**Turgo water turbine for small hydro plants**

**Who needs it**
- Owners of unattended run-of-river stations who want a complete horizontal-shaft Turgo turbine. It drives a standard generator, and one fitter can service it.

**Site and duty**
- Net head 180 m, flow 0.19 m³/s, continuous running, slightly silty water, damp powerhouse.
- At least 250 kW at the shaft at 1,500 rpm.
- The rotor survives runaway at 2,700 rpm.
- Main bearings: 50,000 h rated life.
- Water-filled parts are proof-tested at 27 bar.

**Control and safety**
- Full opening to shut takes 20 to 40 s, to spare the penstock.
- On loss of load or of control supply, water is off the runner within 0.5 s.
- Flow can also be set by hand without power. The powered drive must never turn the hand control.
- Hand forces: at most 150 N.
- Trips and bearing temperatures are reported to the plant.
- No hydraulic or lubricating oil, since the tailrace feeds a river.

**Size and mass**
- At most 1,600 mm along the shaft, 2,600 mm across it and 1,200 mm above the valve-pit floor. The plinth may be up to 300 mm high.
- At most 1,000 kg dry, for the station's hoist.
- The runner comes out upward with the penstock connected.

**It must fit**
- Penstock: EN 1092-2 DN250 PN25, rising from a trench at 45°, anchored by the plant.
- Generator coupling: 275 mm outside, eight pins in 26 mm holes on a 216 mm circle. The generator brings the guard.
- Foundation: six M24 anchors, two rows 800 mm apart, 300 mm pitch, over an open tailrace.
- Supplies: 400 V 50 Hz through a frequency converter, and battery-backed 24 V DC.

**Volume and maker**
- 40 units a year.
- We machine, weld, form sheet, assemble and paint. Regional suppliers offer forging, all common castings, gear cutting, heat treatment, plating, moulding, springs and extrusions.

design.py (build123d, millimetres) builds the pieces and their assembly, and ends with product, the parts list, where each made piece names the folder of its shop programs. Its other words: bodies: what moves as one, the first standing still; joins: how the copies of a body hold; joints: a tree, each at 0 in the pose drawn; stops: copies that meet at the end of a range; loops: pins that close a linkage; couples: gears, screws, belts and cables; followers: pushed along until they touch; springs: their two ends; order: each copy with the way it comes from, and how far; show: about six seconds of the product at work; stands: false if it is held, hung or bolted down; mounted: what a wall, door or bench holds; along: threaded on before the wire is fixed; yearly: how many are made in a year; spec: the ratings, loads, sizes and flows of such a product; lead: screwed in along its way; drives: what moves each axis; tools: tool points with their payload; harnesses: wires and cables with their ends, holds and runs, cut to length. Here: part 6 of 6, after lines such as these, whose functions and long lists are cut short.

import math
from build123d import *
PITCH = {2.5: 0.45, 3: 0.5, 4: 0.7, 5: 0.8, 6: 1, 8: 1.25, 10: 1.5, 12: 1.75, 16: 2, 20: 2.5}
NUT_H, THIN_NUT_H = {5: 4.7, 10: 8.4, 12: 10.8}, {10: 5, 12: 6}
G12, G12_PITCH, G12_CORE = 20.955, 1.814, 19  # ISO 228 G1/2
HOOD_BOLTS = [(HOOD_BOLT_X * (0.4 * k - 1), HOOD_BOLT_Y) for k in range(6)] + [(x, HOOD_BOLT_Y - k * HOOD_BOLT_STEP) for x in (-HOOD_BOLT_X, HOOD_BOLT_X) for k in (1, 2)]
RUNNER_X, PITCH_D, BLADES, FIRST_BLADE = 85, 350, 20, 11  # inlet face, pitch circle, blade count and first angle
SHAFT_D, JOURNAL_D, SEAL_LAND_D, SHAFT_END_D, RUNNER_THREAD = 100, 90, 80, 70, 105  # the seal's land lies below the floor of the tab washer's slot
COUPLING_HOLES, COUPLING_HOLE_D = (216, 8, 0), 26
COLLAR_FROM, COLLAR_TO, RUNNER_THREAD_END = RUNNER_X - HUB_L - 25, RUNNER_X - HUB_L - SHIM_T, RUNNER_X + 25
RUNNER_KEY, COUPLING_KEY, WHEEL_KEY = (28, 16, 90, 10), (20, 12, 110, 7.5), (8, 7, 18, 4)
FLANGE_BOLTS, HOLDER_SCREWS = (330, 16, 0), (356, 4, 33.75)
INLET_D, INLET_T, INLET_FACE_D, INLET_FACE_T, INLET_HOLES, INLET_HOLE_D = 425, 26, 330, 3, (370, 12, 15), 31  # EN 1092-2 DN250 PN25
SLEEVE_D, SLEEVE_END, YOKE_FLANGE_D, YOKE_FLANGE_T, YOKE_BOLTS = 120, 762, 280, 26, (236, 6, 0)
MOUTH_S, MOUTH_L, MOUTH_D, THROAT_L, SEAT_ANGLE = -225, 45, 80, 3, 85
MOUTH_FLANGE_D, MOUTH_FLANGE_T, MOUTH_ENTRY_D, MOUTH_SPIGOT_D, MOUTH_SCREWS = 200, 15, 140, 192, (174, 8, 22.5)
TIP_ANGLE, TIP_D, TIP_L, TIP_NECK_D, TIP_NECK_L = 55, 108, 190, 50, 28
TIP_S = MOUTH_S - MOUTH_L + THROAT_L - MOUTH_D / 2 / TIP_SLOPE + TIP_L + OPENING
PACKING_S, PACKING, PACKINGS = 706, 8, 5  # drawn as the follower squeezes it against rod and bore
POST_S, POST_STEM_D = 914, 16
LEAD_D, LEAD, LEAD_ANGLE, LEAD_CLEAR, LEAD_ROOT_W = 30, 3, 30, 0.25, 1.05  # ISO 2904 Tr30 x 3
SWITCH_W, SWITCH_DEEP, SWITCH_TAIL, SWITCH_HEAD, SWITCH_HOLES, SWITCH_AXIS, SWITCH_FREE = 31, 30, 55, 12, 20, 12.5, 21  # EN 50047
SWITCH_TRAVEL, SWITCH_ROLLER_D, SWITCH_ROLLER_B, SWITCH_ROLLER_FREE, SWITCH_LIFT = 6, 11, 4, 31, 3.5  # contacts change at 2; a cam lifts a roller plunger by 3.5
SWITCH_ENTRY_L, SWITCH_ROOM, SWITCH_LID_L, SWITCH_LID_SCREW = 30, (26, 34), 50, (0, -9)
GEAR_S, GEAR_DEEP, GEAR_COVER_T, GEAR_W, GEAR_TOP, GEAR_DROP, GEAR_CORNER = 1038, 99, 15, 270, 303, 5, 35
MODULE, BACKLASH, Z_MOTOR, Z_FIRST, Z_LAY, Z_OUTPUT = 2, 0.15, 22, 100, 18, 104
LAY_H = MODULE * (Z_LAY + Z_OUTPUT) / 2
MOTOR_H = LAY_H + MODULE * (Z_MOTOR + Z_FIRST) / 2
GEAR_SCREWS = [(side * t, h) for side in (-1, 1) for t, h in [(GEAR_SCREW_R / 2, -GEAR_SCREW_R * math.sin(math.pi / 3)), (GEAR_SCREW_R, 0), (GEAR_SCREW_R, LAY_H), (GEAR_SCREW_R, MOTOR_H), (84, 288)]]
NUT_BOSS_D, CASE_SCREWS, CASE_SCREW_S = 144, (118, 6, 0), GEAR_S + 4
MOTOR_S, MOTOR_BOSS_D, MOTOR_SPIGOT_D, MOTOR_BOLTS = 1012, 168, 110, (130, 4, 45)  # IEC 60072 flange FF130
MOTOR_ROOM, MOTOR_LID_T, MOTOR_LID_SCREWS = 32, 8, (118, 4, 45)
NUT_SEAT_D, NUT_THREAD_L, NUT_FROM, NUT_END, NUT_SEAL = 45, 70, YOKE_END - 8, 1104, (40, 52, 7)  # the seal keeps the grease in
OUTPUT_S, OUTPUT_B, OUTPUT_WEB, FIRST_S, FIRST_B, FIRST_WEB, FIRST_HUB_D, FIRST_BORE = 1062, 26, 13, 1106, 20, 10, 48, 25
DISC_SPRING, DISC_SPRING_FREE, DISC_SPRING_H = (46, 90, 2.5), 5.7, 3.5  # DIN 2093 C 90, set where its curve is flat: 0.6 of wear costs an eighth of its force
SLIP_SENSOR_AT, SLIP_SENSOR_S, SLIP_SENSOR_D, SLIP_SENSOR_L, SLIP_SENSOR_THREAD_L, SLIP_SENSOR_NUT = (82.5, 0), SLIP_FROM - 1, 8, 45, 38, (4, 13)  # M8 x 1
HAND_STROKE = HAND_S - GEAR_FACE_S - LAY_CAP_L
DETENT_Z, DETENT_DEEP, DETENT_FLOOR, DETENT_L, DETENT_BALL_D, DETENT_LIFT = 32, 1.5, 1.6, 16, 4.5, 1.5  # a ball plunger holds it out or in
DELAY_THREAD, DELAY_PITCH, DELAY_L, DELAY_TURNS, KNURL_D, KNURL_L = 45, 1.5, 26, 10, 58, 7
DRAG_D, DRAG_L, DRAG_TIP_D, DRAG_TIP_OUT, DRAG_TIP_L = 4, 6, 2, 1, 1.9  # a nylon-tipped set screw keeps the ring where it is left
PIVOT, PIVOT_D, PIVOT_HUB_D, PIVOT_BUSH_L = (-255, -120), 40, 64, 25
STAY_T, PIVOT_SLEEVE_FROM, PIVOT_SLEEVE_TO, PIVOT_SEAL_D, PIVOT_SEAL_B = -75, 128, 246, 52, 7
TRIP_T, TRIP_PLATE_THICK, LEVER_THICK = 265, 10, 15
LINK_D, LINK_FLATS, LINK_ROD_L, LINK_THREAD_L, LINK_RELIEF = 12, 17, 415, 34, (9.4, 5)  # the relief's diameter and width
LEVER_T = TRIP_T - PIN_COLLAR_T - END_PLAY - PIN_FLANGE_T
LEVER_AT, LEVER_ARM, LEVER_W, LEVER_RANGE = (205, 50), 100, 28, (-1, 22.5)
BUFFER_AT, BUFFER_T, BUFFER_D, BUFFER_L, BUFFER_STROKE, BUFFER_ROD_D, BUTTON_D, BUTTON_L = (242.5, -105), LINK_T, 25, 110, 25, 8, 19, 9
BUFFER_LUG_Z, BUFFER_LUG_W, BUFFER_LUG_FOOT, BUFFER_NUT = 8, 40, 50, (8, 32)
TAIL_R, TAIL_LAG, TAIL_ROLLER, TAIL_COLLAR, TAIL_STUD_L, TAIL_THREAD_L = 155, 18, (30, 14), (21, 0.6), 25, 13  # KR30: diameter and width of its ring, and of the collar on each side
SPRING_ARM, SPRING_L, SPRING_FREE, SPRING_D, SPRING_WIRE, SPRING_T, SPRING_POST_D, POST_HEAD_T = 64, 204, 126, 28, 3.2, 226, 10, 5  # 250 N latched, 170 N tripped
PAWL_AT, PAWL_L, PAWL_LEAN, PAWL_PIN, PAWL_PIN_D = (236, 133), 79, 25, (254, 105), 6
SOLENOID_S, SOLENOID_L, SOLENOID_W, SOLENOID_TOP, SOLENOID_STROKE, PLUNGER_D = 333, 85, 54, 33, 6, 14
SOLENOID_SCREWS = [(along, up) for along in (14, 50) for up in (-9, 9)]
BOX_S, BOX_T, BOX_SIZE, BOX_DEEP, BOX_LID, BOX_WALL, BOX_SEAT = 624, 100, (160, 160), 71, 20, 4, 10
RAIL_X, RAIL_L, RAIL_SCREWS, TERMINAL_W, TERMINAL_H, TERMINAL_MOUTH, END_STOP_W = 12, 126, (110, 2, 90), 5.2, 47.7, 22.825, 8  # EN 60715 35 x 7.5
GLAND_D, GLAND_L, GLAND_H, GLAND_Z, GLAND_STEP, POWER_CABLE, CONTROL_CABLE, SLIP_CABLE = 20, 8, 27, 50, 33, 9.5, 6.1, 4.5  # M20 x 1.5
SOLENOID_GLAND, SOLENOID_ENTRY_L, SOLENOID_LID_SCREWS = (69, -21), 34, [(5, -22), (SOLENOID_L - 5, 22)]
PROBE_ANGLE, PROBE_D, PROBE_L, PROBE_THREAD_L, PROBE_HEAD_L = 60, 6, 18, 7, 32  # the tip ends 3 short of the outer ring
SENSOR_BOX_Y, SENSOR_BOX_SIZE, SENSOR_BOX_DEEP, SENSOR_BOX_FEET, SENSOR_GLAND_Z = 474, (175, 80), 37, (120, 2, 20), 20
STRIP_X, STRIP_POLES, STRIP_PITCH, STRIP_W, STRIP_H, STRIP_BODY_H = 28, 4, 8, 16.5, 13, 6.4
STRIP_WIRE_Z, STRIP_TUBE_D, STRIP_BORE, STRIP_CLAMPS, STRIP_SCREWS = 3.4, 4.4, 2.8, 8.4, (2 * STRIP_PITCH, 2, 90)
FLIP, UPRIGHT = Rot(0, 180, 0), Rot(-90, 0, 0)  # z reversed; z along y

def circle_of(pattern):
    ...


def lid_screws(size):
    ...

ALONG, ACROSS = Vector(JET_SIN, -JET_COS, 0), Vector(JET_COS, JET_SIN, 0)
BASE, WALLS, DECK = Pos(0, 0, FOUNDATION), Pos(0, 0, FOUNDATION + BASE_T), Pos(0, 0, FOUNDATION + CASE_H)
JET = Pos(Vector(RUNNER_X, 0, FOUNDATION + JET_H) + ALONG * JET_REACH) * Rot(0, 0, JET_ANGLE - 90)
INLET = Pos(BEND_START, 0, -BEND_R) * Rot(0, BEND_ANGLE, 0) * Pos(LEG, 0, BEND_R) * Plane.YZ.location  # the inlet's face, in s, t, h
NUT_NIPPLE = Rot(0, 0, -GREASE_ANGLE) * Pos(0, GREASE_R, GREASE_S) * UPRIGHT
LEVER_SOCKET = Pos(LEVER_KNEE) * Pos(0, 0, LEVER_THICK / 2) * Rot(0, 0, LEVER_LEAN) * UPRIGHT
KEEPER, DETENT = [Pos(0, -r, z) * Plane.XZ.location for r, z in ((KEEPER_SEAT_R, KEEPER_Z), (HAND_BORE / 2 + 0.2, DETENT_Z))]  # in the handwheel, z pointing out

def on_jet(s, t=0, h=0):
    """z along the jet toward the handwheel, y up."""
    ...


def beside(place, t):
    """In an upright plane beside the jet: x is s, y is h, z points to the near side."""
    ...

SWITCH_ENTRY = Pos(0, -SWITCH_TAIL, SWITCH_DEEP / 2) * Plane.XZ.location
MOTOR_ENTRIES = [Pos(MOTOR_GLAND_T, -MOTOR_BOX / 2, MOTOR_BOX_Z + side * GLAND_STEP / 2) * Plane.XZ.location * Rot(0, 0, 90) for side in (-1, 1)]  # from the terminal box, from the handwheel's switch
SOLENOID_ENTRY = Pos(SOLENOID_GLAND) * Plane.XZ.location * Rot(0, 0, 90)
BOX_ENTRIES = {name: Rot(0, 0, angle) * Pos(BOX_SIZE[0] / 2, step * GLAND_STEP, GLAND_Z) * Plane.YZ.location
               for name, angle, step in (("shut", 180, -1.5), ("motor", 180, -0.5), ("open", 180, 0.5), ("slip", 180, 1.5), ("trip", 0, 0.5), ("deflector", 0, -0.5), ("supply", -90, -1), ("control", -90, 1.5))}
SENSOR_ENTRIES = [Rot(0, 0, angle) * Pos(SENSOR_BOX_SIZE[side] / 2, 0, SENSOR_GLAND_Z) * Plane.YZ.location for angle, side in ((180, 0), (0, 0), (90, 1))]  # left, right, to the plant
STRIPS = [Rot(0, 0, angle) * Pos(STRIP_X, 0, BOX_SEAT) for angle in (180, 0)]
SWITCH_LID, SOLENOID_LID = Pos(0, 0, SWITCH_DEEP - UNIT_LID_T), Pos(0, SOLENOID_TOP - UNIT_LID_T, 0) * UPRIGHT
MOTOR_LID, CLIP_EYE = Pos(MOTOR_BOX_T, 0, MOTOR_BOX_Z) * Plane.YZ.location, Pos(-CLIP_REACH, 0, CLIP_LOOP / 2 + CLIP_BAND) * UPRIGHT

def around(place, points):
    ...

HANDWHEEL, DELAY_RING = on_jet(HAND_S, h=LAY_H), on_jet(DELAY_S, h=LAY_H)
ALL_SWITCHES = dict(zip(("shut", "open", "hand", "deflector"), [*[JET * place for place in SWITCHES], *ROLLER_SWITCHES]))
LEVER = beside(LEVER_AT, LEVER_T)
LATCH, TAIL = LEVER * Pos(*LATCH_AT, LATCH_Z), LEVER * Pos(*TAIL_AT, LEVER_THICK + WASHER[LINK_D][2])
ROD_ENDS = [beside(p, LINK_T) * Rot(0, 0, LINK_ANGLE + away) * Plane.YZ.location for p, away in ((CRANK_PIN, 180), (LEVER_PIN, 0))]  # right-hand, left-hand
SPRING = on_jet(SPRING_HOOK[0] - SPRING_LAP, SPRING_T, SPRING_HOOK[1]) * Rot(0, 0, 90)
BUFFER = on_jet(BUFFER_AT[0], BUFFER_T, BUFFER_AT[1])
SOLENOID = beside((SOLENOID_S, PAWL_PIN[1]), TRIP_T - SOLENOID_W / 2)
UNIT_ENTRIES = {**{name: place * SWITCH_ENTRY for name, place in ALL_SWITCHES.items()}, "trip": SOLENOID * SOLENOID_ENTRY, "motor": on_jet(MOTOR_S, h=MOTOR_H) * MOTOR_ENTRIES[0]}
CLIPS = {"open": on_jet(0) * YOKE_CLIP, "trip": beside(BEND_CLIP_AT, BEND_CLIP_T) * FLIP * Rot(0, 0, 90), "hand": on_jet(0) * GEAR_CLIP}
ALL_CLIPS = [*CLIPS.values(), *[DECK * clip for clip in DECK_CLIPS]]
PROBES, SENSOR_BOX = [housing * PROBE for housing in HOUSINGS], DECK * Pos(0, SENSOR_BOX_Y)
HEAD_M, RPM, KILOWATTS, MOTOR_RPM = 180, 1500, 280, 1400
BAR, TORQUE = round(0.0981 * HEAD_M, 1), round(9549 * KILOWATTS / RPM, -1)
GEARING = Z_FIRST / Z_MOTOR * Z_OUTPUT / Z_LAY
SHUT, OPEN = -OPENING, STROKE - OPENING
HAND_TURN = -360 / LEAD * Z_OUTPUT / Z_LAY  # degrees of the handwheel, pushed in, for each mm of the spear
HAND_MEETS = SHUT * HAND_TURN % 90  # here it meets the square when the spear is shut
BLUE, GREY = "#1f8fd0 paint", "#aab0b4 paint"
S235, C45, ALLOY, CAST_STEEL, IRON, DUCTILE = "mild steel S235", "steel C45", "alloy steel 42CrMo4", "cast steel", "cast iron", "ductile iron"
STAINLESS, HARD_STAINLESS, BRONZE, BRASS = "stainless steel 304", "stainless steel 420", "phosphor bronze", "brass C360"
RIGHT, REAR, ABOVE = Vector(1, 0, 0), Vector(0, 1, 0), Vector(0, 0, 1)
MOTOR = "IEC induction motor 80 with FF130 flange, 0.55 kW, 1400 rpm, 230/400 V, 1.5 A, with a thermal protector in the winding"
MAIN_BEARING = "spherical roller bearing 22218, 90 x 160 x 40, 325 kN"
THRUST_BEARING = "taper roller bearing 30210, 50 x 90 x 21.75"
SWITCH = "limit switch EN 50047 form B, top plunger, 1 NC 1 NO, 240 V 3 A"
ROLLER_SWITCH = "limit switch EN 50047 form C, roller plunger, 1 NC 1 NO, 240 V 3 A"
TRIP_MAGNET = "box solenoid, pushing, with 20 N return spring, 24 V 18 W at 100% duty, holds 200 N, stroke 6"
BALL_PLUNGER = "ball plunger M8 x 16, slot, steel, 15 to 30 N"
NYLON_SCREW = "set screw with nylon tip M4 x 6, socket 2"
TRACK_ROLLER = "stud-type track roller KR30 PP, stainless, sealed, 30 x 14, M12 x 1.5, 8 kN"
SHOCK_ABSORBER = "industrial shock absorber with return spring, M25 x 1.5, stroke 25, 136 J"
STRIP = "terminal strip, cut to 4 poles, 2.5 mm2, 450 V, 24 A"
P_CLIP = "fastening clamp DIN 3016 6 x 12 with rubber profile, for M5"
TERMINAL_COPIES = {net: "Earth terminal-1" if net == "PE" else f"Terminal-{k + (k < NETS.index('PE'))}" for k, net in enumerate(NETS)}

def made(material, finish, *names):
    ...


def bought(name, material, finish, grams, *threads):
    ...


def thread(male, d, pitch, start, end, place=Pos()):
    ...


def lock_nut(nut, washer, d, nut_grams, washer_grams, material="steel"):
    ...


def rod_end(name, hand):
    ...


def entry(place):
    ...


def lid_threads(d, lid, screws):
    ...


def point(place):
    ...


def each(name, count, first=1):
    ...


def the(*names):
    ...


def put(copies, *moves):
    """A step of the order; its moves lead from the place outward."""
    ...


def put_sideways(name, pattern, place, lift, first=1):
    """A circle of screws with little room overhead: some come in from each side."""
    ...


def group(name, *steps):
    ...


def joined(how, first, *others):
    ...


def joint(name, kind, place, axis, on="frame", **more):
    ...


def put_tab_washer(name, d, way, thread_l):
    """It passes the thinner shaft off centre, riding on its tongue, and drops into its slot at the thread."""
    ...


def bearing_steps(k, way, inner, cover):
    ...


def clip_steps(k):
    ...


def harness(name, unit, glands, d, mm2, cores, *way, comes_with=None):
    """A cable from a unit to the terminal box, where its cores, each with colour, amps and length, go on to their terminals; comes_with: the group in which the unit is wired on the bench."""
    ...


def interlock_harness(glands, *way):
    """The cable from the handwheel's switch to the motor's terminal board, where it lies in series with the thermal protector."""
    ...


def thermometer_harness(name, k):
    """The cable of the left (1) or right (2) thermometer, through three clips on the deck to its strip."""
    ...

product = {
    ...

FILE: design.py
    "pieces": {
        **made(S235, BLUE, "Base frame", "Front wall", "Rear wall", "Left wall", "Right wall", "Front deck", "Rear deck", "End gusset", "Flange gusset", "Side gusset", "Trough", "Labyrinth half", "Labyrinth cap", "Port boss",
               "Deflector sleeve", "Deflector stay", "Hood shell", "Hood side", "Hood flange", "Rear hood flange", "Hood lug", "Gear cover", "Rod cap", "Layshaft cap", "Pinion cap", "Striker", "Switch block",
               "Interlock block", "Crank", "Bracket foot", "Bracket web", "Bracket knee", "Trip plate", "Buffer lug"),
        **made(CAST_STEEL, BLUE, "Mounting ring", "Coupling half"),
        **made(DUCTILE, BLUE, "Inlet bend", "Nozzle holder", "Rod support"),
        **made(IRON, BLUE, "Bearing housing", "Inner cover", "Float cover", "Drive cover", "End cover", "Yoke", "Gear case", "Handwheel"),
        **made(STAINLESS, "stainless steel", "Runner shim", "Flinger", "Travel scale", "Delay ring", "Link"),
        **made(HARD_STAINLESS, "stainless steel", "Runner", "Deflector", "Nozzle mouth", "Deflector shaft", "Spear tip", "Spear rod", "Spindle", "Pivot sleeve"),
        **made(C45, "steel", "Output wheel", "First wheel", "Wheel spacer", "Pressure plate"),
        **made(ALLOY, "steel", "Layshaft", "Motor pinion"),
        **made(BRONZE, "bronze", "Rod bush", "Gland follower", "Drive nut", "Friction disc"),
        **made(BRASS, "brass", "Pointer"),
        **made(C45, BLUE, "Main shaft", "End plate", "Pawl", "Trip lever"),
        **made(ALLOY, BLUE, "Lever rod"),
        **made(ALLOY, "blackened steel", "Guide post"),
        **made(C45, "zinc steel", "Lever post", "Anchor post"),
        **made("spring steel", "zinc steel", "Trip spring"),
        **made("acetal (POM)", "light grey plastic", "Lever grip", "Deflector bush"),
        # Screws and studs on what turns, slides or trips are set with thread locker; those whose holes pass into the casing or the gear case, with sealant, as are the injector's flange on its ring
        # and the runner's shim, key and tab washer, so that no water stands in its keyway. Neither is listed as a join
        **{name: {"bought": size, "finish": BLUE} for name, size in {
            "Hood bolt": "ISO4017 M12x35", "Cover bolt": "ISO4017 M10x30", "Foot bolt": "ISO4017 M16x45", "Flange bolt": "ISO4017 M20x65", "Yoke bolt": "ISO4017 M12x50", "Cap bolt": "ISO4017 M6x20",
            "Bracket bolt": "ISO4017 M10x25", "Holder screw": "ISO10642 M16x30", "End plate screw": "ISO10642 M20x45", "Gear cover screw": "ISO4762 M8x20", "Hood dowel": "ISO2338 12x40", "Foot dowel": "ISO2338 10x45"}.items()},
        **{name: {"bought": size, "material": STAINLESS, "finish": "stainless steel"} for name, size in {
            "Mouth screw": "ISO4762 M10x30", "Flinger screw": "ISO4026 M8x12", "Bush screw": "ISO4026 M6x12", "Spear screw": "ISO4026 M6x12", "Gland stud": "ROD M12x60", "Gland nut": "ISO4032 M12",
            "Scale screw": "ISO4762 M4x8", "Earth bolt": "ISO4017 M10x20", "Earth washer": "ISO7089 M10",
            "Pivot screw": "ISO4762 M10x40", "Pivot washer": "ISO7089 M10", "Pivot nut": "ISO4035 M10", "Pawl pin": "ISO2338 6x35",
            "Link screw": "ISO4762 M12x35", "Link washer": "ISO7089 M12", "Link nut": "ISO4035 M12", "Tail nut": "ISO4035 M12x1.5",
            "Latch screw": "ISO4762 M6x12", "Latch roller outer ring": "BEARING 626", "Latch roller inner ring": "BEARING 626"}.items()},
        **{name: {"bought": size} for name, size in {
            "Motor bolt": "ISO4017 M8x25", "Switch screw": "ISO4762 M4x60", "Case screw": "ISO4762 M8x70 12.9", "Solenoid screw": "ISO4762 M5x20",
            "Pinion screw": "ISO4026 M6x8", "Box screw": "ISO4762 M6x16", "Rail screw": "ISO4762 M4x8", "Lid screw": "ISO4762 M5x25", "Sensor box screw": "ISO4762 M5x12", "Strip screw": "ISO4762 M2.5x12",
            "Switch lid screw": "ISO4762 M3x8", "Solenoid lid screw": "ISO4762 M3x8", "Motor lid screw": "ISO4762 M4x16", "Clip screw": "ISO4762 M5x10",
            "Keeper screw": "ISO4762 M6x10", "Interlock screw": "ISO4762 M4x70", "Trip switch screw": "ISO4762 M4x40", "Gear dowel": "ISO2338 8x20", "Stop pin": "ISO2338 16x28",
            "Striker nut": "ISO4032 M10", "Setting screw": "ISO4017 M5x20", "Setting nut": "ISO4032 M5",
            "Holder O-ring": "ORING 278x5", "Mouth O-ring": "ORING 148x3", "Flinger O-ring": "ORING 99x3", "Layshaft bearing outer ring": "BEARING 6204", "Layshaft bearing inner ring": "BEARING 6204",
            "Layshaft end bearing outer ring": "BEARING 6001", "Layshaft end bearing inner ring": "BEARING 6001", "Pinion bearing outer ring": "BEARING 6202", "Pinion bearing inner ring": "BEARING 6202"}.items()},
        **{name: bought("parallel key DIN6885 A {}x{}x{}".format(*key), C45, "steel", round(0.0074 * key[0] * key[1] * key[2])) for name, key in {
            "Runner key": RUNNER_KEY, "Coupling key": COUPLING_KEY, "Wheel key": WHEEL_KEY}.items()},
        "Screw plug": bought("screw plug DIN908 G1/2, steel, hexagon socket 10", "steel", BLUE, 46, thread(True, G12, G12_PITCH, 0, -14)),
        "Grease nipple": bought("grease nipple M10x1, DIN 71412 A, straight", "steel", "zinc steel", 6, thread(True, 10, 1, 0, -5.5)),
        "Pivot bush": bought("flanged plain bush 16 x 18 x 17, flange 24, plastic", "filled pa6 with solid lubricant", "dark grey plastic", 1.6),
        **rod_end("Rod end", "right"),
        **rod_end("Left rod end", "left"),
        "Left link nut": bought("thin hexagon nut DIN 439 M12, left-hand", STAINLESS, "stainless steel", 8, {**thread(False, LINK_D, PITCH[LINK_D], 0, THIN_NUT_H[LINK_D]), "hand": "left"}),
        "Tail stud": bought(TRACK_ROLLER, "stainless steel 440C", "stainless steel", 48, thread(True, LINK_D, 1.5, TAIL_THREAD_L - TAIL_STUD_L, -TAIL_STUD_L)),
        "Tail roller": bought(TRACK_ROLLER, "stainless steel 440C", "stainless steel", 48),
        "Cross pin": bought("grooved pin ISO 8740 10 x 60", STAINLESS, "stainless steel", 36),
        "Detent": bought(BALL_PLUNGER, "steel", "blackened steel", 4.8, thread(True, 8, PITCH[8], -DETENT_L, 0)),
        "Detent ball": bought(BALL_PLUNGER, "bearing steel 100Cr6", "steel", 0.4),
        "Drag screw": bought(NYLON_SCREW, "steel", "blackened steel", 0.3, thread(True, DRAG_D, PITCH[DRAG_D], DRAG_TIP_OUT, DRAG_L)),
        "Drag tip": bought(NYLON_SCREW, "pa66", "white nylon", 0.007),
        "Thrust shim": bought("shim ring DIN 988 70 x 90 x 1", "steel", "steel", 19),
        "Buffer": bought(SHOCK_ABSORBER, "steel", "blackened steel", 290, thread(True, BUFFER_D, 1.5, 0, BUFFER_L)),
        "Buffer plunger": bought(SHOCK_ABSORBER, "steel", "steel", 38),
        "Buffer nut": bought("lock nut M25 x 1.5, 32 across flats, 8 high, comes with its unit", "steel", "blackened steel", 24, thread(False, BUFFER_D, 1.5, 0, BUFFER_NUT[0])),
        **lock_nut("Runner nut", "Runner tab washer", RUNNER_THREAD, 845, 82, "stainless steel"),
        **lock_nut("Bearing nut", "Bearing tab washer", JOURNAL_D, 556, 62),
        **lock_nut("Output lock nut", "Output tab washer", NUT_SEAT_D, 119, 15),
        "Disc spring": bought(f"disc spring DIN 2093 C, 90 x 46 x 2.5, {DISC_SPRING_FREE} high when free, 7680 N", "spring steel 51CrV4", "blackened steel", 92),
        "Main bearing outer ring": bought(MAIN_BEARING, "bearing steel 100Cr6", "steel", 1360),
        "Main bearing inner ring": bought(MAIN_BEARING, "bearing steel 100Cr6", "steel", 2040),
        "Thrust bearing cup": bought(THRUST_BEARING, "bearing steel 100Cr6", "steel", 178),
        "Thrust bearing cone": bought(THRUST_BEARING, "bearing steel 100Cr6", "steel", 362),
        "Inner seal": bought("rotary shaft seal 100 x 120 x 12, NBR, DIN 3760 AS with dust lip", "rubber NBR", "black rubber", 55),
        "Drive seal": bought("rotary shaft seal 80 x 110 x 12, NBR", "rubber NBR", "black rubber", 65),
        "Layshaft seal": bought("rotary shaft seal 20 x 35 x 7, NBR", "rubber NBR", "black rubber", 7),
        "Deflector seal": bought("rotary shaft seal 40 x 52 x 7, NBR", "rubber NBR", "black rubber", 10),
        "Nut seal": bought("rotary shaft seal 40 x 52 x 7, NBR", "rubber NBR", "black rubber", 10),
        "Plug ring": bought("flat sealing ring DIN 7603 21 x 26 x 1.5, copper, for G 1/2", "copper", "copper", 2.5),
        "Packing ring": bought("braided PTFE gland packing ring 40 x 56 x 8", "PTFE", "white plastic", 14),
        **{name: bought(kind, "PA6-GF30", "#1f8fd0 plastic", 86, entry(SWITCH_ENTRY), *lid_threads(3, SWITCH_LID, [SWITCH_LID_SCREW])) for name, kind in (("Limit switch", SWITCH), ("Roller switch", ROLLER_SWITCH))},
        "Switch lid": bought("terminal lid with gasket, 31 x 50, comes with its unit", "PA6-GF30", "#1f8fd0 plastic", 4),
        "Switch plunger": bought(SWITCH, "stainless steel", "steel", 8),
        "Roller plunger": bought(ROLLER_SWITCH, "stainless steel", "steel", 11),
        "Slip sensor": bought("inductive sensor M8 x 1 x 45, flush, 2 mm, two-wire, 24 V, with cable", "stainless steel", "stainless steel", 12, thread(True, SLIP_SENSOR_D, 1, 0, SLIP_SENSOR_THREAD_L)),
        "Slip sensor nut": bought("lock nut M8 x 1, 13 across flats, 4 high, comes with its unit", "stainless steel", "stainless steel", 3, thread(False, SLIP_SENSOR_D, 1, 0, SLIP_SENSOR_NUT[0])),
        "Motor housing": bought(MOTOR, "aluminium A380", GREY, 8230, *map(entry, MOTOR_ENTRIES), *lid_threads(4, MOTOR_LID, circle_of(MOTOR_LID_SCREWS))),
        "Motor lid": bought("terminal lid with gasket, 102 x 102, comes with its unit", "aluminium A380", GREY, 130),
        "Motor cowl": bought(MOTOR, "steel", GREY, 285),
        "Motor shaft": bought(MOTOR, "steel", "steel", 855),
        "Solenoid": bought(TRIP_MAGNET, "steel", BLUE, 1420, entry(SOLENOID_ENTRY), *lid_threads(3, SOLENOID_LID, SOLENOID_LID_SCREWS),
                           *[thread(False, 5, PITCH[5], -SOLENOID_W / 2, 12 - SOLENOID_W / 2, Pos(p)) for p in SOLENOID_SCREWS]),
        "Solenoid lid": bought("terminal lid with gasket, 85 x 54, comes with its unit", "steel", BLUE, 80),
        "Solenoid plunger": bought(TRIP_MAGNET, "steel", BLUE, 165),
        "Terminal box": bought("die-cast aluminium enclosure 160 x 160 x 91, IP66", "aluminium A380", BLUE, 850, *[entry(place) for place in BOX_ENTRIES.values()],
                               *[thread(False, 5, PITCH[5], BOX_DEEP, BOX_DEEP - BOX_LID, Pos(p)) for p in lid_screws(BOX_SIZE)],
                               *[thread(False, 4, PITCH[4], BOX_SEAT, 2, p) for p in around(Pos(RAIL_X, 0), circle_of(RAIL_SCREWS))]),
        "Box lid": bought("lid with gasket for die-cast enclosure 160 x 160", "aluminium A380", BLUE, 390),
        "Bearing thermometer": bought("screw-in resistance thermometer Pt100, IEC 60751 class B, four-wire, M10 x 1, tip 6 x 18, with screened cable", "stainless steel", "stainless steel", 28, thread(True, 10, 1, 0, -PROBE_THREAD_L)),
        "Sensor box": bought("die-cast aluminium enclosure 175 x 80 x 57, IP66", "aluminium A380", BLUE, 370, *[entry(place) for place in SENSOR_ENTRIES],
                             *[thread(False, 5, PITCH[5], SENSOR_BOX_DEEP, SENSOR_BOX_DEEP - BOX_LID, Pos(p)) for p in lid_screws(SENSOR_BOX_SIZE)],
                             *[thread(False, 2.5, PITCH[2.5], 0, 2 - BOX_SEAT, p) for strip in STRIPS for p in around(strip, circle_of(STRIP_SCREWS))]),
        "Sensor box lid": bought("lid with gasket for die-cast enclosure 175 x 80", "aluminium A380", BLUE, 240),
        "Terminal strip": bought(STRIP, "PA6-GF30 V0", "white plastic", 3),
        "Strip contact": bought(STRIP, "brass", "brass", 1.7),
        "Terminal rail": bought(f"DIN rail 35 x 7.5, EN 60715, cut to {RAIL_L}", "steel", "zinc steel", 46),
        "Terminal": bought("rail terminal 2.5 mm2 24 A", "PA6-GF30 V0", "light grey plastic", 7.3),
        "Earth terminal": bought("rail earth terminal 2.5 mm2, bonded to the rail", "PA6-GF30 V0", "green plastic", 10),
        "End stop": bought("screw clamp end stop for 35 mm rail, 8 wide", "PA6-GF30 V0", "light grey plastic", 9),
        **{name: bought("cable gland M20 x 1.5, cable 6 to 12 mm, IP68", "pa6", BLUE, 13, thread(True, GLAND_D, 1.5, 0, -GLAND_L)) for name in ("Control gland", "Power gland", "Sensor gland")},
        "Slip gland": bought("cable gland M20 x 1.5 with reducing seal, cable 4 to 9 mm, IP68", "pa6", BLUE, 13, thread(True, GLAND_D, 1.5, 0, -GLAND_L)),
        "Blanking plug": bought("blanking plug M20 x 1.5, IP68", "pa6", "light grey plastic", 4, thread(True, GLAND_D, 1.5, 0, -GLAND_L)),
        "Cable clip": bought(P_CLIP, "zinc steel", "zinc steel", 4.4),
        "Clip liner": bought(P_CLIP, "rubber EPDM", "black rubber", 0.7),
    },
    # Balls and rollers go with their inner rings, and the output wheel with the drive nut, on which it slips when overloaded
    "bodies": {
        "frame": the("Base frame"),
        "rotor": the("Main shaft", "Runner", "Runner shim", "Runner key", "Runner tab washer", "Runner nut", *each("Flinger", 2), *each("Flinger O-ring", 2), *each("Flinger screw", 2), "Coupling half", "Coupling key", "End plate", "End plate screw",
                     *each("Main bearing inner ring", 2), *each("Bearing tab washer", 2), *each("Bearing nut", 2)),
        "spear": the("Spear rod", "Spear tip", *each("Spear screw", 2), "Spindle", "Guide post", "Striker", "Striker nut", "Pointer", *each("Setting screw", 2), *each("Setting nut", 2)),
        "drive nut": the("Drive nut", *each("Thrust bearing cone", 2), *each("Pressure plate", 2), *each("Friction disc", 2), "Output wheel", "Disc spring", "Output tab washer", "Output lock nut"),
        "layshaft": the("Layshaft", "First wheel", "Wheel spacer", "Wheel key", "Layshaft bearing inner ring", "Layshaft end bearing inner ring"),
        "handwheel": the("Handwheel", "Keeper screw", "Detent"),
        "detent": the("Detent ball"),
        "delay ring": the("Delay ring", "Drag screw", "Drag tip"),
        "motor": the("Motor shaft", "Motor pinion", "Pinion screw", "Pinion bearing inner ring"),
        "shut switch": ["Switch plunger-1"],
        "open switch": ["Switch plunger-2"],
        "hand switch": ["Roller plunger-1"],
        "deflector switch": ["Roller plunger-2"],
        "deflector": the("Deflector", "Deflector shaft", "Crank", *each("Cross pin", 2), "Link washer-1", "Rod end ball", "Link screw-1"),
        "link": the("Link", "Rod end", "Left rod end", "Link nut", "Left link nut"),
        "trip lever": the("Trip lever", "Lever rod", "Lever grip", "Lever post", "Pivot bush-1", *each("Link washer", 3, 2), "Left rod end ball", "Link screw-2", "Latch roller inner ring", "Latch screw",
                          "Tail stud", "Tail nut"),
        "tail roller": the("Tail roller"),
        "latch roller": the("Latch roller outer ring"),
        "pawl": the("Pawl", "Pawl pin", "Pivot bush-2"),
        "solenoid": the("Solenoid plunger"),
        "buffer": the("Buffer plunger"),
    },
    "joins": [
        *joined("weld", "Base frame", "Front wall", "Rear wall", "Left wall", "Right wall", "Flange gusset", *each("End gusset", 3), *each("Side gusset", 4)),
        *joined("weld", "Front wall", "Left wall", "Right wall", "Front deck", "End gusset", "Flange gusset", "Mounting ring", "Deflector stay"),
        *joined("weld", "Rear wall", "Left wall", "Right wall", "Rear deck", *each("End gusset", 3, 2)),
        *joined("weld", "Left wall", "Front deck", "Rear deck", "Trough-1", *each("Side gusset", 2)),
        *joined("weld", "Right wall", "Front deck", "Rear deck", "Trough-2", "Mounting ring", "Deflector sleeve", *each("Side gusset", 4, 3)),
        *[weld for k in (1, 2) for weld in joined("weld", f"Trough-{k}", "Front deck", "Rear deck", f"Labyrinth half-{k}") + joined("weld", f"Hood side-{k}", "Hood flange", "Rear hood flange", f"Labyrinth cap-{k}")],
        *joined("weld", "Front deck", "Port boss-1"),
        *joined("weld", "Hood shell", *each("Hood side", 2), "Hood flange", "Rear hood flange", *each("Hood lug", 2), "Port boss-2"),
        *joined("weld", "Bracket web", "Bracket foot", "Bracket knee", "Trip plate"),
        *joined("weld", "Trip plate", "Bracket knee", "Buffer lug"),
        *joined("clamp", "Terminal rail", *each("End stop", 2)),
        *joined("press", "Front deck", "Hood dowel-1", "Foot dowel-1", "Foot dowel-3"),
        *joined("press", "Rear deck", "Hood dowel-2", "Foot dowel-2", "Foot dowel-4"),
        *joined("press", "Main shaft", "Runner", "Coupling half", *each("Main bearing inner ring", 2)),
        *joined("press", "Float cover", "Inner seal-1"),
        *joined("press", "Inner cover", "Inner seal-2"),
        *joined("press", "Drive cover", "Drive seal"),
        *joined("press", "Rod support", "Rod bush-1"),
        *joined("press", "Inlet bend", "Rod bush-2"),
        *joined("press", "Yoke", "Nut seal"),
        *joined("press", "Drive nut", *each("Thrust bearing cone", 2)),
        *joined("press", "Layshaft", "Layshaft bearing inner ring", "Layshaft end bearing inner ring"),
        *joined("press", "Motor pinion", "Pinion bearing inner ring"),
        *joined("press", "Gear case", *each("Gear dowel", 2)),
        *joined("press", "Layshaft cap", "Layshaft seal"),
        *joined("press", "Deflector stay", "Deflector bush-1"),
        *joined("press", "Deflector sleeve", *each("Deflector bush", 3, 2), "Deflector seal"),
        *joined("press", "Deflector shaft", *each("Cross pin", 2)),
        *joined("press", "Trip plate", *each("Stop pin", 2)),
        *joined("press", "Pawl", "Pawl pin", "Pivot bush-2"),
        *joined("press", "Trip lever", "Pivot bush-1"),
    ],

    "joints": [
        joint("rotor", "hinge", DECK, RIGHT, holds_by="load"),  # the jet turns it; it has no brake
        joint("spear", "slide", on_jet(POST_S), ALONG, range=[SHUT, OPEN]),
        joint("drive nut", "hinge", on_jet(GEAR_S), ALONG),
        joint("layshaft", "hinge", on_jet(FIRST_S, h=LAY_H), ALONG),
        joint("delay ring", "screw", DELAY_RING * Pos(0, 0, KNURL_L / 2), -ALONG, pitch=DELAY_PITCH, range=[0, 360 * DELAY_TURNS], holds_by=the("Drag tip", "Layshaft cap")),
        joint("handwheel", "turn-slide", HANDWHEEL * Pos(0, 0, DETENT_Z - HAND_STROKE / 2), -ALONG, range=[0, HAND_STROKE], after={"delay ring": 360 * DELAY_TURNS},
              holds_by=the("Detent ball", "Layshaft cap")),
        joint("detent", "slide", HANDWHEEL * DETENT, -ABOVE, on="handwheel", range=[0, DETENT_LIFT]),
        joint("motor", "hinge", on_jet(MOTOR_S, h=MOTOR_H), ALONG),
        *[joint(f"{name} switch", "slide", place * Pos(0, SWITCH_HEAD, SWITCH_AXIS), -place.y_axis.direction, range=[0, SWITCH_TRAVEL]) for name, place in ALL_SWITCHES.items()],
        joint("solenoid", "slide", SOLENOID, ALONG, range=[0, SOLENOID_STROKE]),  # live at 0; dead, it is drawn back by its spring and pushed back by the pawl
        joint("pawl", "hinge", beside(PAWL_AT, LEVER_T), -ACROSS),
        joint("trip lever", "hinge", LEVER, -ACROSS, range=list(LEVER_RANGE), after={"solenoid": SOLENOID_STROKE}, holds_by=the("Pawl", "Latch roller outer ring")),
        joint("latch roller", "hinge", LATCH, ACROSS, on="trip lever"),
        joint("tail roller", "hinge", TAIL * Pos(0, 0, TAIL_ROLLER[1] / 2), ACROSS, on="trip lever"),
        joint("buffer", "slide", BUFFER, ALONG, range=[0, BUFFER_STROKE]),
        joint("link", "hinge", ROD_ENDS[1], ACROSS, on="trip lever"),
        joint("deflector", "hinge", beside(PIVOT, PIVOT_SLEEVE_FROM), -ACROSS),
    ],
    "stops": [
        {"joint": "spear", "at": SHUT, "between": the("Spear tip", "Nozzle mouth")},
        {"joint": "spear", "at": OPEN, "between": the("Spindle", "Yoke")},
        {"joint": "delay ring", "at": 0, "between": the("Delay ring", "Handwheel")},
        {"joint": "delay ring", "at": 360 * DELAY_TURNS, "between": the("Delay ring", "Layshaft cap")},
        {"joint": "handwheel.slide", "at": 0, "between": the("Keeper screw", "Layshaft cap")},
        {"joint": "handwheel.slide", "at": HAND_STROKE, "between": the("Handwheel", "Layshaft cap")},
        *[{"joint": "trip lever", "at": angle, "between": the("Trip lever", pin)} for angle, pin in zip(LEVER_RANGE, each("Stop pin", 2))],
    ],
    "loops": [
        {"between": ["link", "deflector"], "at": point(ROD_ENDS[0]), "axis": list(ACROSS)},
        {"between": ["solenoid", "pawl"], "type": "slot", "along": list(ABOVE), "at": point(beside(PAWL_PIN, TRIP_T - SOLENOID_W / 2)), "axis": list(ACROSS)},
    ],
    "couples": [
        {"follows": "drive nut", "drive": "spear", "ratio": -360 / LEAD, "between": the("Drive nut", "Spindle")},
        {"follows": "layshaft", "drive": "drive nut", "ratio": -Z_OUTPUT / Z_LAY, "between": the("Layshaft", "Output wheel")},
        {"follows": "motor", "drive": "layshaft", "ratio": -Z_FIRST / Z_MOTOR, "between": the("Motor pinion", "First wheel")},
    ],
    "followers": [{"joint": name, "between": the(*pair), "toward": -1} for name, *pair in (
        ("shut switch", "Switch plunger-1", "Setting screw-1"), ("open switch", "Switch plunger-2", "Setting screw-2"), ("hand switch", "Roller plunger-1", "Delay ring"),
        ("deflector switch", "Roller plunger-2", "Trip lever"), ("buffer", "Buffer plunger", "Tail roller"), ("detent", "Detent ball", "Layshaft cap"))],
    "springs": [
        {"copy": "Trip spring-1", "from": ["trip lever", point(SPRING)], "to": ["frame", point(SPRING * Pos(0, 0, SPRING_L))]},
    ],
    "drives": [
        # The slip clutch passes 61 of the 91 N m that the motor gives at the output wheel, on to a thread at 17%
        {"joint": "spear", "by": the("Motor housing", "Motor shaft"), "rated": 21000, "peak": 21000, "speed": round(MOTOR_RPM / 60 / GEARING * LEAD, 1), "brake": False},
        {"joint": "solenoid", "by": the("Solenoid", "Solenoid plunger"), "rated": 200, "peak": 200, "speed": 100, "brake": False},  # so much where it holds the pawl, and 50 N at the start of its stroke
    ],
    # The supplies come from the plant's cabinet, which stands apart, through the two plugged entries of the terminal box.
    # 400 V three-phase, 1.5 A, from its battery-backed supply, breaker, line contactor and frequency converter with braking resistor: spear motor, by the motor cable on U, V, W and PE.
    # 24 V DC, 0.75 A, from its battery and a 2 A fuse, through the closed contacts of stop button, overspeed relay and temperature relay: trip solenoid, by the trip cable, and beside it the cabinet's run relay.
    # Both are live while the turbine runs. Any break in this circuit stops the water in two ways, of which neither waits for the other:
    # the solenoid drops the deflector into the jet, and the run relay's back contact shuts the spear and bars its opening until the trip is reset.
    # 24 V DC, 0.2 A, from a second 2 A fuse: the two limit switches, each by its own cable, open 2.5 before their stops. At the open one the converter brakes the motor to rest within 0.4;
    # at the shut one it brakes it to a tenth of its speed, and seats the tip with a quarter of its torque, 8 kN, until the slip sensor's pulses end;
    # the thermal protector (STOP 1 to 3) and the delay ring's switch (STOP 3 to 2, by the interlock cable) lie in series on the motor cable, and open the line contactor and the converter's safe-torque-off input;
    # the slip sensor, by its cable, feeds a standstill relay, which stops the motor if it gives no pulse for two seconds, and raises an alarm unless the spear is being seated;
    # the deflector's switch, by its cable, closes when the deflector is right in: it drops the run relay after a trip by hand, and raises an alarm if it stays open after any other.
    # 1 mA from the cabinet's temperature relay, through the plugged entry of the sensor box: each bearing's Pt100, out on a red core and back on a white one, while the other pair senses;
    # at 85 degrees the relay cuts off the trip solenoid. The speed is sensed at the generator.
    "harnesses": [
        harness("motor", "Motor housing-1", each("Power gland", 2), POWER_CABLE, 1.5,
                {"U": ("brown", 1.5, 59), "V": ("black", 1.5, 60), "W": ("grey", 1.5, 62), "PE": ("green-yellow", 0, 65), "STOP 1": ("white", 0.1, 58), "STOP 2": ("violet", 0.1, 58)}, 300, (875, 130, 60), (800, 150, 19)),
        harness("shut", "Limit switch-1", each("Control gland", 2), CONTROL_CABLE, 1, {"SHUT 11": ("brown", 0.1, 65), "SHUT 12": ("white", 0.1, 60)}, 295, (797, 10, 134), (808, 100, 110), (785, 148, 58)),
        harness("open", "Limit switch-2", each("Control gland", 4, 3), CONTROL_CABLE, 1, {"OPEN 11": ("brown", 0.1, 60), "OPEN 12": ("white", 0.1, 60)}, 138, (1030, 40, 106), "clip", 300, (890, 85, 50), (810, 140, -10)),
        harness("slip", "Slip sensor-1", the("Slip gland"), SLIP_CABLE, 0.34, {"SLIP+": ("brown", 0.01, 60), "SLIP-": ("blue", 0.01, 65)}, 310, (900, 110, -25), (800, 148, -48)),
        harness("trip", "Solenoid-1", each("Control gland", 6, 5), CONTROL_CABLE, 1, {"TRIP+": ("red", 0.75, 38), "TRIP-": ("blue", 0.75, 36)}, 118, (412, 205, 22), "clip", 75),
        harness("deflector", "Roller switch-2", each("Control gland", 8, 7), CONTROL_CABLE, 1, {"DROP 13": ("brown", 0.1, 35), "DROP 14": ("white", 0.1, 35)}, 240, (420, 240, 14), (470, 180, -14), comes_with="@trip gear"),
        interlock_harness(each("Control gland", 10, 9), 175, (1160, 168, 85), "clip", 185, (960, 112, 118)),
        thermometer_harness("Drive bearing cable", 1),
        thermometer_harness("End bearing cable", 2),
    ],
    "order": [
        put("Base frame"),
        put(["Front wall", "Rear wall"], ABOVE * 420), put(["Left wall", "Right wall"], ABOVE * 420), put(["Flange gusset", *each("End gusset", 3), *each("Side gusset", 4)], ABOVE * 420),
        put("Deflector stay", ABOVE * 420), put("Mounting ring", ALONG * 300), put("Deflector sleeve", ACROSS * 200), put(each("Trough", 2), ABOVE * 200),
        put("Front deck", ABOVE * 100), put("Rear deck", ABOVE * 100), put(each("Labyrinth half", 2), ABOVE * 200), put("Port boss-1", ABOVE * 60), *[put(name, ABOVE * 40) for name in (*each("Earth washer", 2), "Earth bolt")],
        put("Deflector bush-1", ACROSS * -40, ABOVE * -200), put("Bush screw-2", ALONG * -30, ABOVE * -200), put("Deflector bush-2", ACROSS * -40, ABOVE * -200), put("Deflector bush-3", ACROSS * 80), put("Deflector seal", ACROSS * 80),
        put("Deflector", ABOVE * -380), put("Deflector shaft", ACROSS * 420), put("Cross pin-1", ALONG * -70, ABOVE * -200),
        group("drive cover", put("Drive cover"), put("Drive seal", RIGHT * 50)),
        group("rotor", put("Main shaft"), put("Runner shim", RIGHT * 400), put("Runner key", ABOVE * 40), put("Runner", RIGHT * 400), put_tab_washer("Runner tab washer", RUNNER_THREAD, RIGHT, RUNNER_THREAD_END - RUNNER_X), put("Runner nut", RIGHT * 300),
              *bearing_steps(1, -RIGHT, "Float cover", "@drive cover"), *bearing_steps(2, RIGHT, "Inner cover", "End cover"), put(each("Grease nipple", 2), (ABOVE + REAR) * 150),
              put("Coupling key", ABOVE * 250), put("Coupling half", RIGHT * -160), put("End plate", RIGHT * -40), put("End plate screw", RIGHT * -60)),
        put("@rotor", ABOVE * 320), put(each("Foot bolt", 8) + each("Foot dowel", 4) + each("Hood dowel", 2), ABOVE * 320),
        group("hood", put("Hood shell"), put(each("Hood side", 2), ABOVE * -380), put(each("Labyrinth cap", 2), ABOVE * -140), put("Hood flange", REAR * -280), put("Rear hood flange", REAR * 280),
              put([*each("Hood lug", 2), "Port boss-2"], ABOVE * 140)),
        put("@hood", ABOVE * 300), put(each("Plug ring", 2), ABOVE * 420), put(each("Hood bolt", 2 * len(HOOD_BOLTS)) + each("Screw plug", 2), ABOVE * 420),
        group("support", put("Rod support"), put("Rod bush-1", ALONG * -80), put("Bush screw-1", ABOVE * 150)),
        group("spear", put("Spear rod"), put("Spear tip", ALONG * -60), put("Spear screw-1", ABOVE * 100)),
        group("nozzle", put("Nozzle holder"), put("Mouth O-ring", ALONG * -30), put("Nozzle mouth", ALONG * -30), put(each("Mouth screw", MOUTH_SCREWS[1]), ALONG * -80)),
        group("injector", put("Inlet bend"), put("Rod bush-2", ALONG * 160), put("@support", ALONG * -100), put("@spear", ALONG * -1260), put("Holder O-ring", ALONG * -320), put("@nozzle", ALONG * -320),
              put(each("Holder screw", HOLDER_SCREWS[1]), ALONG * -320), *[put(ring, ALONG * 460) for ring in each("Packing ring", PACKINGS)],
              put(each("Gland stud", 2), ALONG * 420), put("Gland follower", ALONG * 420), put(each("Gland nut", 2), ALONG * 380), put("Plug ring-3", ABOVE * 80), put("Screw plug-3", ABOVE * 80)),
        put("@injector", ALONG * 400), *put_sideways("Flange bolt", FLANGE_BOLTS, on_jet(0), 75),
        group("yoke", put("Yoke"), put("Nut seal", ALONG * 30)),
        put("Spindle", ALONG * 60), put("Spear screw-2", ABOVE * 100), put("@yoke", ALONG * 420), put(each("Yoke bolt", YOKE_BOLTS[1]), ALONG * 420), put("Guide post", ABOVE * 200),
        put("Travel scale", ABOVE * 80), put(each("Scale screw", 2), ABOVE * 80),
        group("striker", put("Striker"), put("Pointer", ABOVE * -20), put("Setting screw-1", ALONG * -25, ABOVE * 30), put("Setting screw-2", ALONG * 25, ABOVE * 30), put("Setting nut-1", ALONG * 20), put("Setting nut-2", ALONG * -20)),
        put("@striker", ABOVE * 60), put("Striker nut", ABOVE * 60),
        put(each("Switch block", 2), ABOVE * 80), *[put([f"Limit switch-{k}", f"Switch plunger-{k}"], ABOVE * 80) for k in (1, 2)], put(each("Switch screw", 4), ABOVE * 80),
        group("drive nut", put("Drive nut"), put(["Thrust bearing cone-1", "Thrust bearing cup-1"], ALONG * -40), put(["Thrust bearing cone-2", "Thrust bearing cup-2"], ALONG * 120)),
        {**put("@drive nut", ALONG * 180), "lead": LEAD, "at": point(on_jet(GEAR_S))}, put("Thrust shim", ALONG * 200), put("Gear case", ALONG * 200), put(each("Case screw", CASE_SCREWS[1]) + each("Gear dowel", 2), ALONG * 200),
        put("Grease nipple-3", (on_jet(0) * NUT_NIPPLE).z_axis.direction * 80),
        *[put(name, ALONG * 240) for name in ("Pressure plate-1", "Friction disc-1", "Output wheel", "Friction disc-2", "Pressure plate-2", "Disc spring", "Output tab washer", "Output lock nut")],
        group("layshaft", put("Layshaft"), put("Wheel key", ABOVE * 30), put("First wheel", ALONG * 180), put("Wheel spacer", ALONG * 160),  # both bearings are pressed on at the bench
              put(["Layshaft bearing inner ring", "Layshaft bearing outer ring"], ALONG * 160), put(["Layshaft end bearing inner ring", "Layshaft end bearing outer ring"], ALONG * -30)),
        put("@layshaft", ALONG * 140),
        group("terminals", put("Terminal rail"), put("End stop-1", ABOVE * -60), *[put(copy, ABOVE * 100) for copy in TERMINAL_COPIES.values()], put("End stop-2", ABOVE * 60)),
        group("terminal box", put("Terminal box"), put("@terminals", ACROSS * 100), put(each("Rail screw", 2), ACROSS * 100), put(["Control gland-2", "Control gland-4", "Power gland-2", "Slip gland"], ALONG * 30),
              put(["Control gland-6", "Control gland-8"], ALONG * -30), put(each("Blanking plug", 2), ABOVE * -30)),
        put("@terminal box", ACROSS * 250), put(each("Box screw", 2), ACROSS * 250), put("Slip sensor", ALONG * -22, ACROSS * 150), put("Slip sensor nut", ALONG * -36, ACROSS * 150),
        put("Control gland-1", ALONG * -10, ACROSS * -250), put("Control gland-3", ALONG * 10, ACROSS * 250), *clip_steps(1),
        put(each("Switch lid", 2), ABOVE * 250), put(each("Switch lid screw", 2), ABOVE * 250),  # wired before the motor covers them
        group("pinion", put("Motor pinion"), put(["Pinion bearing inner ring", "Pinion bearing outer ring"], ALONG * 30)),
        group("motor", put(["Motor housing", "Motor cowl", "Motor shaft"]), put("@pinion", ALONG * 60), put("Pinion screw", ABOVE * -100)),
        put("@motor", ALONG * -160, ABOVE * 200), *put_sideways("Motor bolt", MOTOR_BOLTS, on_jet(0) * FLIP, 26),
        put("Gear cover", ALONG * 160), put(each("Gear cover screw", len(GEAR_SCREWS)), ALONG * 160), put(["Rod cap", "Pinion cap"], ALONG * 160),
        group("layshaft cap", put("Layshaft cap"), put("Layshaft seal", ALONG * -30)), put("@layshaft cap", ALONG * 160), put(each("Cap bolt", 12), ALONG * 160), put("Plug ring-4", ABOVE * 60), put("Screw plug-4", ABOVE * 60),
        put("Delay ring", ALONG * 110), put(["Drag screw", "Drag tip"], ABOVE * -20),
        put("Interlock block", ALONG * 160), put(["Roller switch-1", "Roller plunger-1"], UNIT_ENTRIES["hand"].z_axis.direction * 160), put(each("Interlock screw", 2), ALONG * 160), put("Control gland-9", UNIT_ENTRIES["hand"].z_axis.direction * 60),
        put("Control gland-10", ABOVE * -10, ACROSS * 250), *clip_steps(3), put("Switch lid-3", ALONG * 100), put("Switch lid screw-3", ALONG * 100),
        put("Handwheel", ALONG * 110), put("Keeper screw", ABOVE * -250), put(["Detent", "Detent ball"], ABOVE * -250),
        group("link", put("Link"), *[put(copies, end.z_axis.direction * 40) for end, nut, eye in zip(ROD_ENDS, ("Link nut", "Left link nut"), ("Rod end", "Left rod end")) for copies in (nut, [eye, f"{eye} ball"])]),
        group("crank", put("Crank"), put("Link washer-1", ACROSS * -30), put("@link", ACROSS * -30), put("Link screw-1", ACROSS * -50)),
        put("@crank", ACROSS * 200), put("Cross pin-2", ALONG * 80, ABOVE * 400),
        group("pawl", put("Pawl"), put("Pivot bush-2", ACROSS * 30), put("Pivot sleeve-2", ACROSS * 30)),
        group("lever", put("Trip lever"), put("Pivot bush-1", ACROSS * 30), put("Pivot sleeve-1", ACROSS * 30), put("Link washer-3", ACROSS * -30), put(["Tail stud", "Tail roller"], ACROSS * -40), put("Tail nut", ACROSS * 30),
              put("Lever post", ACROSS * -40), put(["Latch roller inner ring", "Latch roller outer ring"], ACROSS * -50), put("Latch screw", ACROSS * -50),
              *[put(name, (LEVER * LEVER_SOCKET).z_axis.direction * 40) for name in ("Lever rod", "Lever grip")]),
        group("trip gear", put("Trip plate"), put("Bracket web", ACROSS * -30), put("Bracket knee", ABOVE * 80), put("Bracket foot", ACROSS * -30), put("Buffer lug", ABOVE * -80), put(each("Stop pin", 2), ACROSS * 40), put("Anchor post", ACROSS * -140),
              put("@lever", ACROSS * -25, ALONG * 35, ABOVE * 300), put("@pawl", ACROSS * -140),
              *[step for name in ("Pivot washer", "Pivot screw") for step in (put(f"{name}-1", ACROSS * -44, ALONG * 20, ABOVE * 200), put(f"{name}-2", ACROSS * -140))],
              put(each("Pivot nut", 2), ACROSS * 40), put(["Buffer", "Buffer plunger"], ALONG * 200), put("Buffer nut", ALONG * 92, ABOVE * -60),
              put(["Roller switch-2", "Roller plunger-2"], ACROSS * -140), put(each("Trip switch screw", 2), ACROSS * -140),
              put("Control gland-7", ALONG * 110), put("Switch lid-4", ACROSS * -140), put("Switch lid screw-4", ACROSS * -140),  # wired on the bench
              put(["Solenoid", "Solenoid plunger"], ACROSS * -140), put(each("Solenoid screw", 4), ACROSS * 40), put("Pawl pin", ACROSS * -140), put("Trip spring", ABOVE * -100)),
        put("@trip gear", ACROSS * 200), put(each("Bracket bolt", 4), ACROSS * 27, ABOVE * -300),
        put("Link washer-2", ALONG * 32, ACROSS * -40, ABOVE * -300), put("Link screw-2", ACROSS * -40, ABOVE * -300),
        put("Control gland-5", ABOVE * -10, ALONG * 40, ACROSS * 150), *clip_steps(2), put("Solenoid lid", ABOVE * 60), put(each("Solenoid lid screw", 2), ABOVE * 60),
        put("Power gland-1", ABOVE * -10, ACROSS * 250), put("Motor lid", ACROSS * 100), put(each("Motor lid screw", 4), ACROSS * 100),
        put("Box lid", ACROSS * 200), put(each("Lid screw", 4), ACROSS * 200),
        group("sensor box", put("Sensor box"), *[put([f"Terminal strip-{k}", *each("Strip contact", STRIP_POLES * k, STRIP_POLES * (k - 1) + 1)], ABOVE * 60) for k in (1, 2)], put(each("Strip screw", 4), ABOVE * 60),
              put("Sensor gland-1", RIGHT * -30), put("Sensor gland-2", RIGHT * 30), put("Blanking plug-3", REAR * 30)),
        put("@sensor box", ABOVE * 420), put(each("Sensor box screw", 2), ABOVE * 420), put(each("Bearing thermometer", 2), PROBES[0].z_axis.direction * 200),
        *[put([f"Cable clip-{k}", f"Clip liner-{k}"], ABOVE * 200) for k in range(len(CLIPS) + 1, len(ALL_CLIPS) + 1)], put(each("Clip screw", len(ALL_CLIPS), len(CLIPS) + 1), ABOVE * 200),
        put("Sensor box lid", ABOVE * 420), put(each("Lid screw", 8, 5), ABOVE * 420),
    ],
    "show": [
        {"move": {"spear": OPEN, "rotor": 500}, "seconds": 1.6, "steady": True},
        {"move": {"solenoid": SOLENOID_STROKE, "rotor": 610}, "seconds": 0.3, "steady": True},
        {"move": {"trip lever": LEVER_RANGE[1], "rotor": 780}, "seconds": 0.5, "steady": True},
        {"move": {"spear": SHUT, "rotor": 1080}, "seconds": 2, "steady": True},
        {"move": {"trip lever": 0, "delay ring": 360 * DELAY_TURNS, "handwheel.turn": HAND_MEETS}, "seconds": 1},
        {"move": {"solenoid": 0, "handwheel.slide": HAND_STROKE}, "seconds": 0.3},
        {"move": {"spear": SHUT + 0.5, "handwheel.turn": HAND_MEETS + 0.5 * HAND_TURN}, "seconds": 1},
    ],
    "tools": [{"on": "Spear tip-1", "at": point(on_jet(TIP_S - TIP_L + 2)), "payload_kg": 0}],
    "stands": False,
    "mounted": ["Base frame-1"],
    "spec": {
        "grams": 850000,
        "volts": 400, "amps": 1.5, "hz": 50, "watts": 550, "watts_lost": 200, "ka": 6, "ip": 54,  # of the spear motor
        "mates": [["Inlet bend-1", f"PCD {INLET_HOLES[0]}"], ["Coupling half-1", f"PCD {COUPLING_HOLES[0]}"], ["Inlet bend-1", "G1/2"], ["Gear case-1", f"PCD {MOTOR_BOLTS[0]}"],
                  ["Terminal rail-1", "DIN rail"], ["Power gland-2", "gland M20"]],
        "swap": {"pull": list(ABOVE), "grip": "Hood lug-1", "release": "hood bolts", "live": False, "tools": True},
        "loads": [{"in": "Inlet bend-1", "bar": BAR}, {"joint": "rotor", "newton_metres": TORQUE}, {"joint": "spear", "newtons": 8000}],
        "flows": [{"of": "water", "bar": BAR, "in": point(JET * INLET * Pos(0, 0, -10)), "out": point(on_jet(MOUTH_S - MOUTH_L - 10, h=MOUTH_D / 2)), "open": {"spear": OPEN}, "shut": {"spear": SHUT}, "bore": 20}],
    },
}
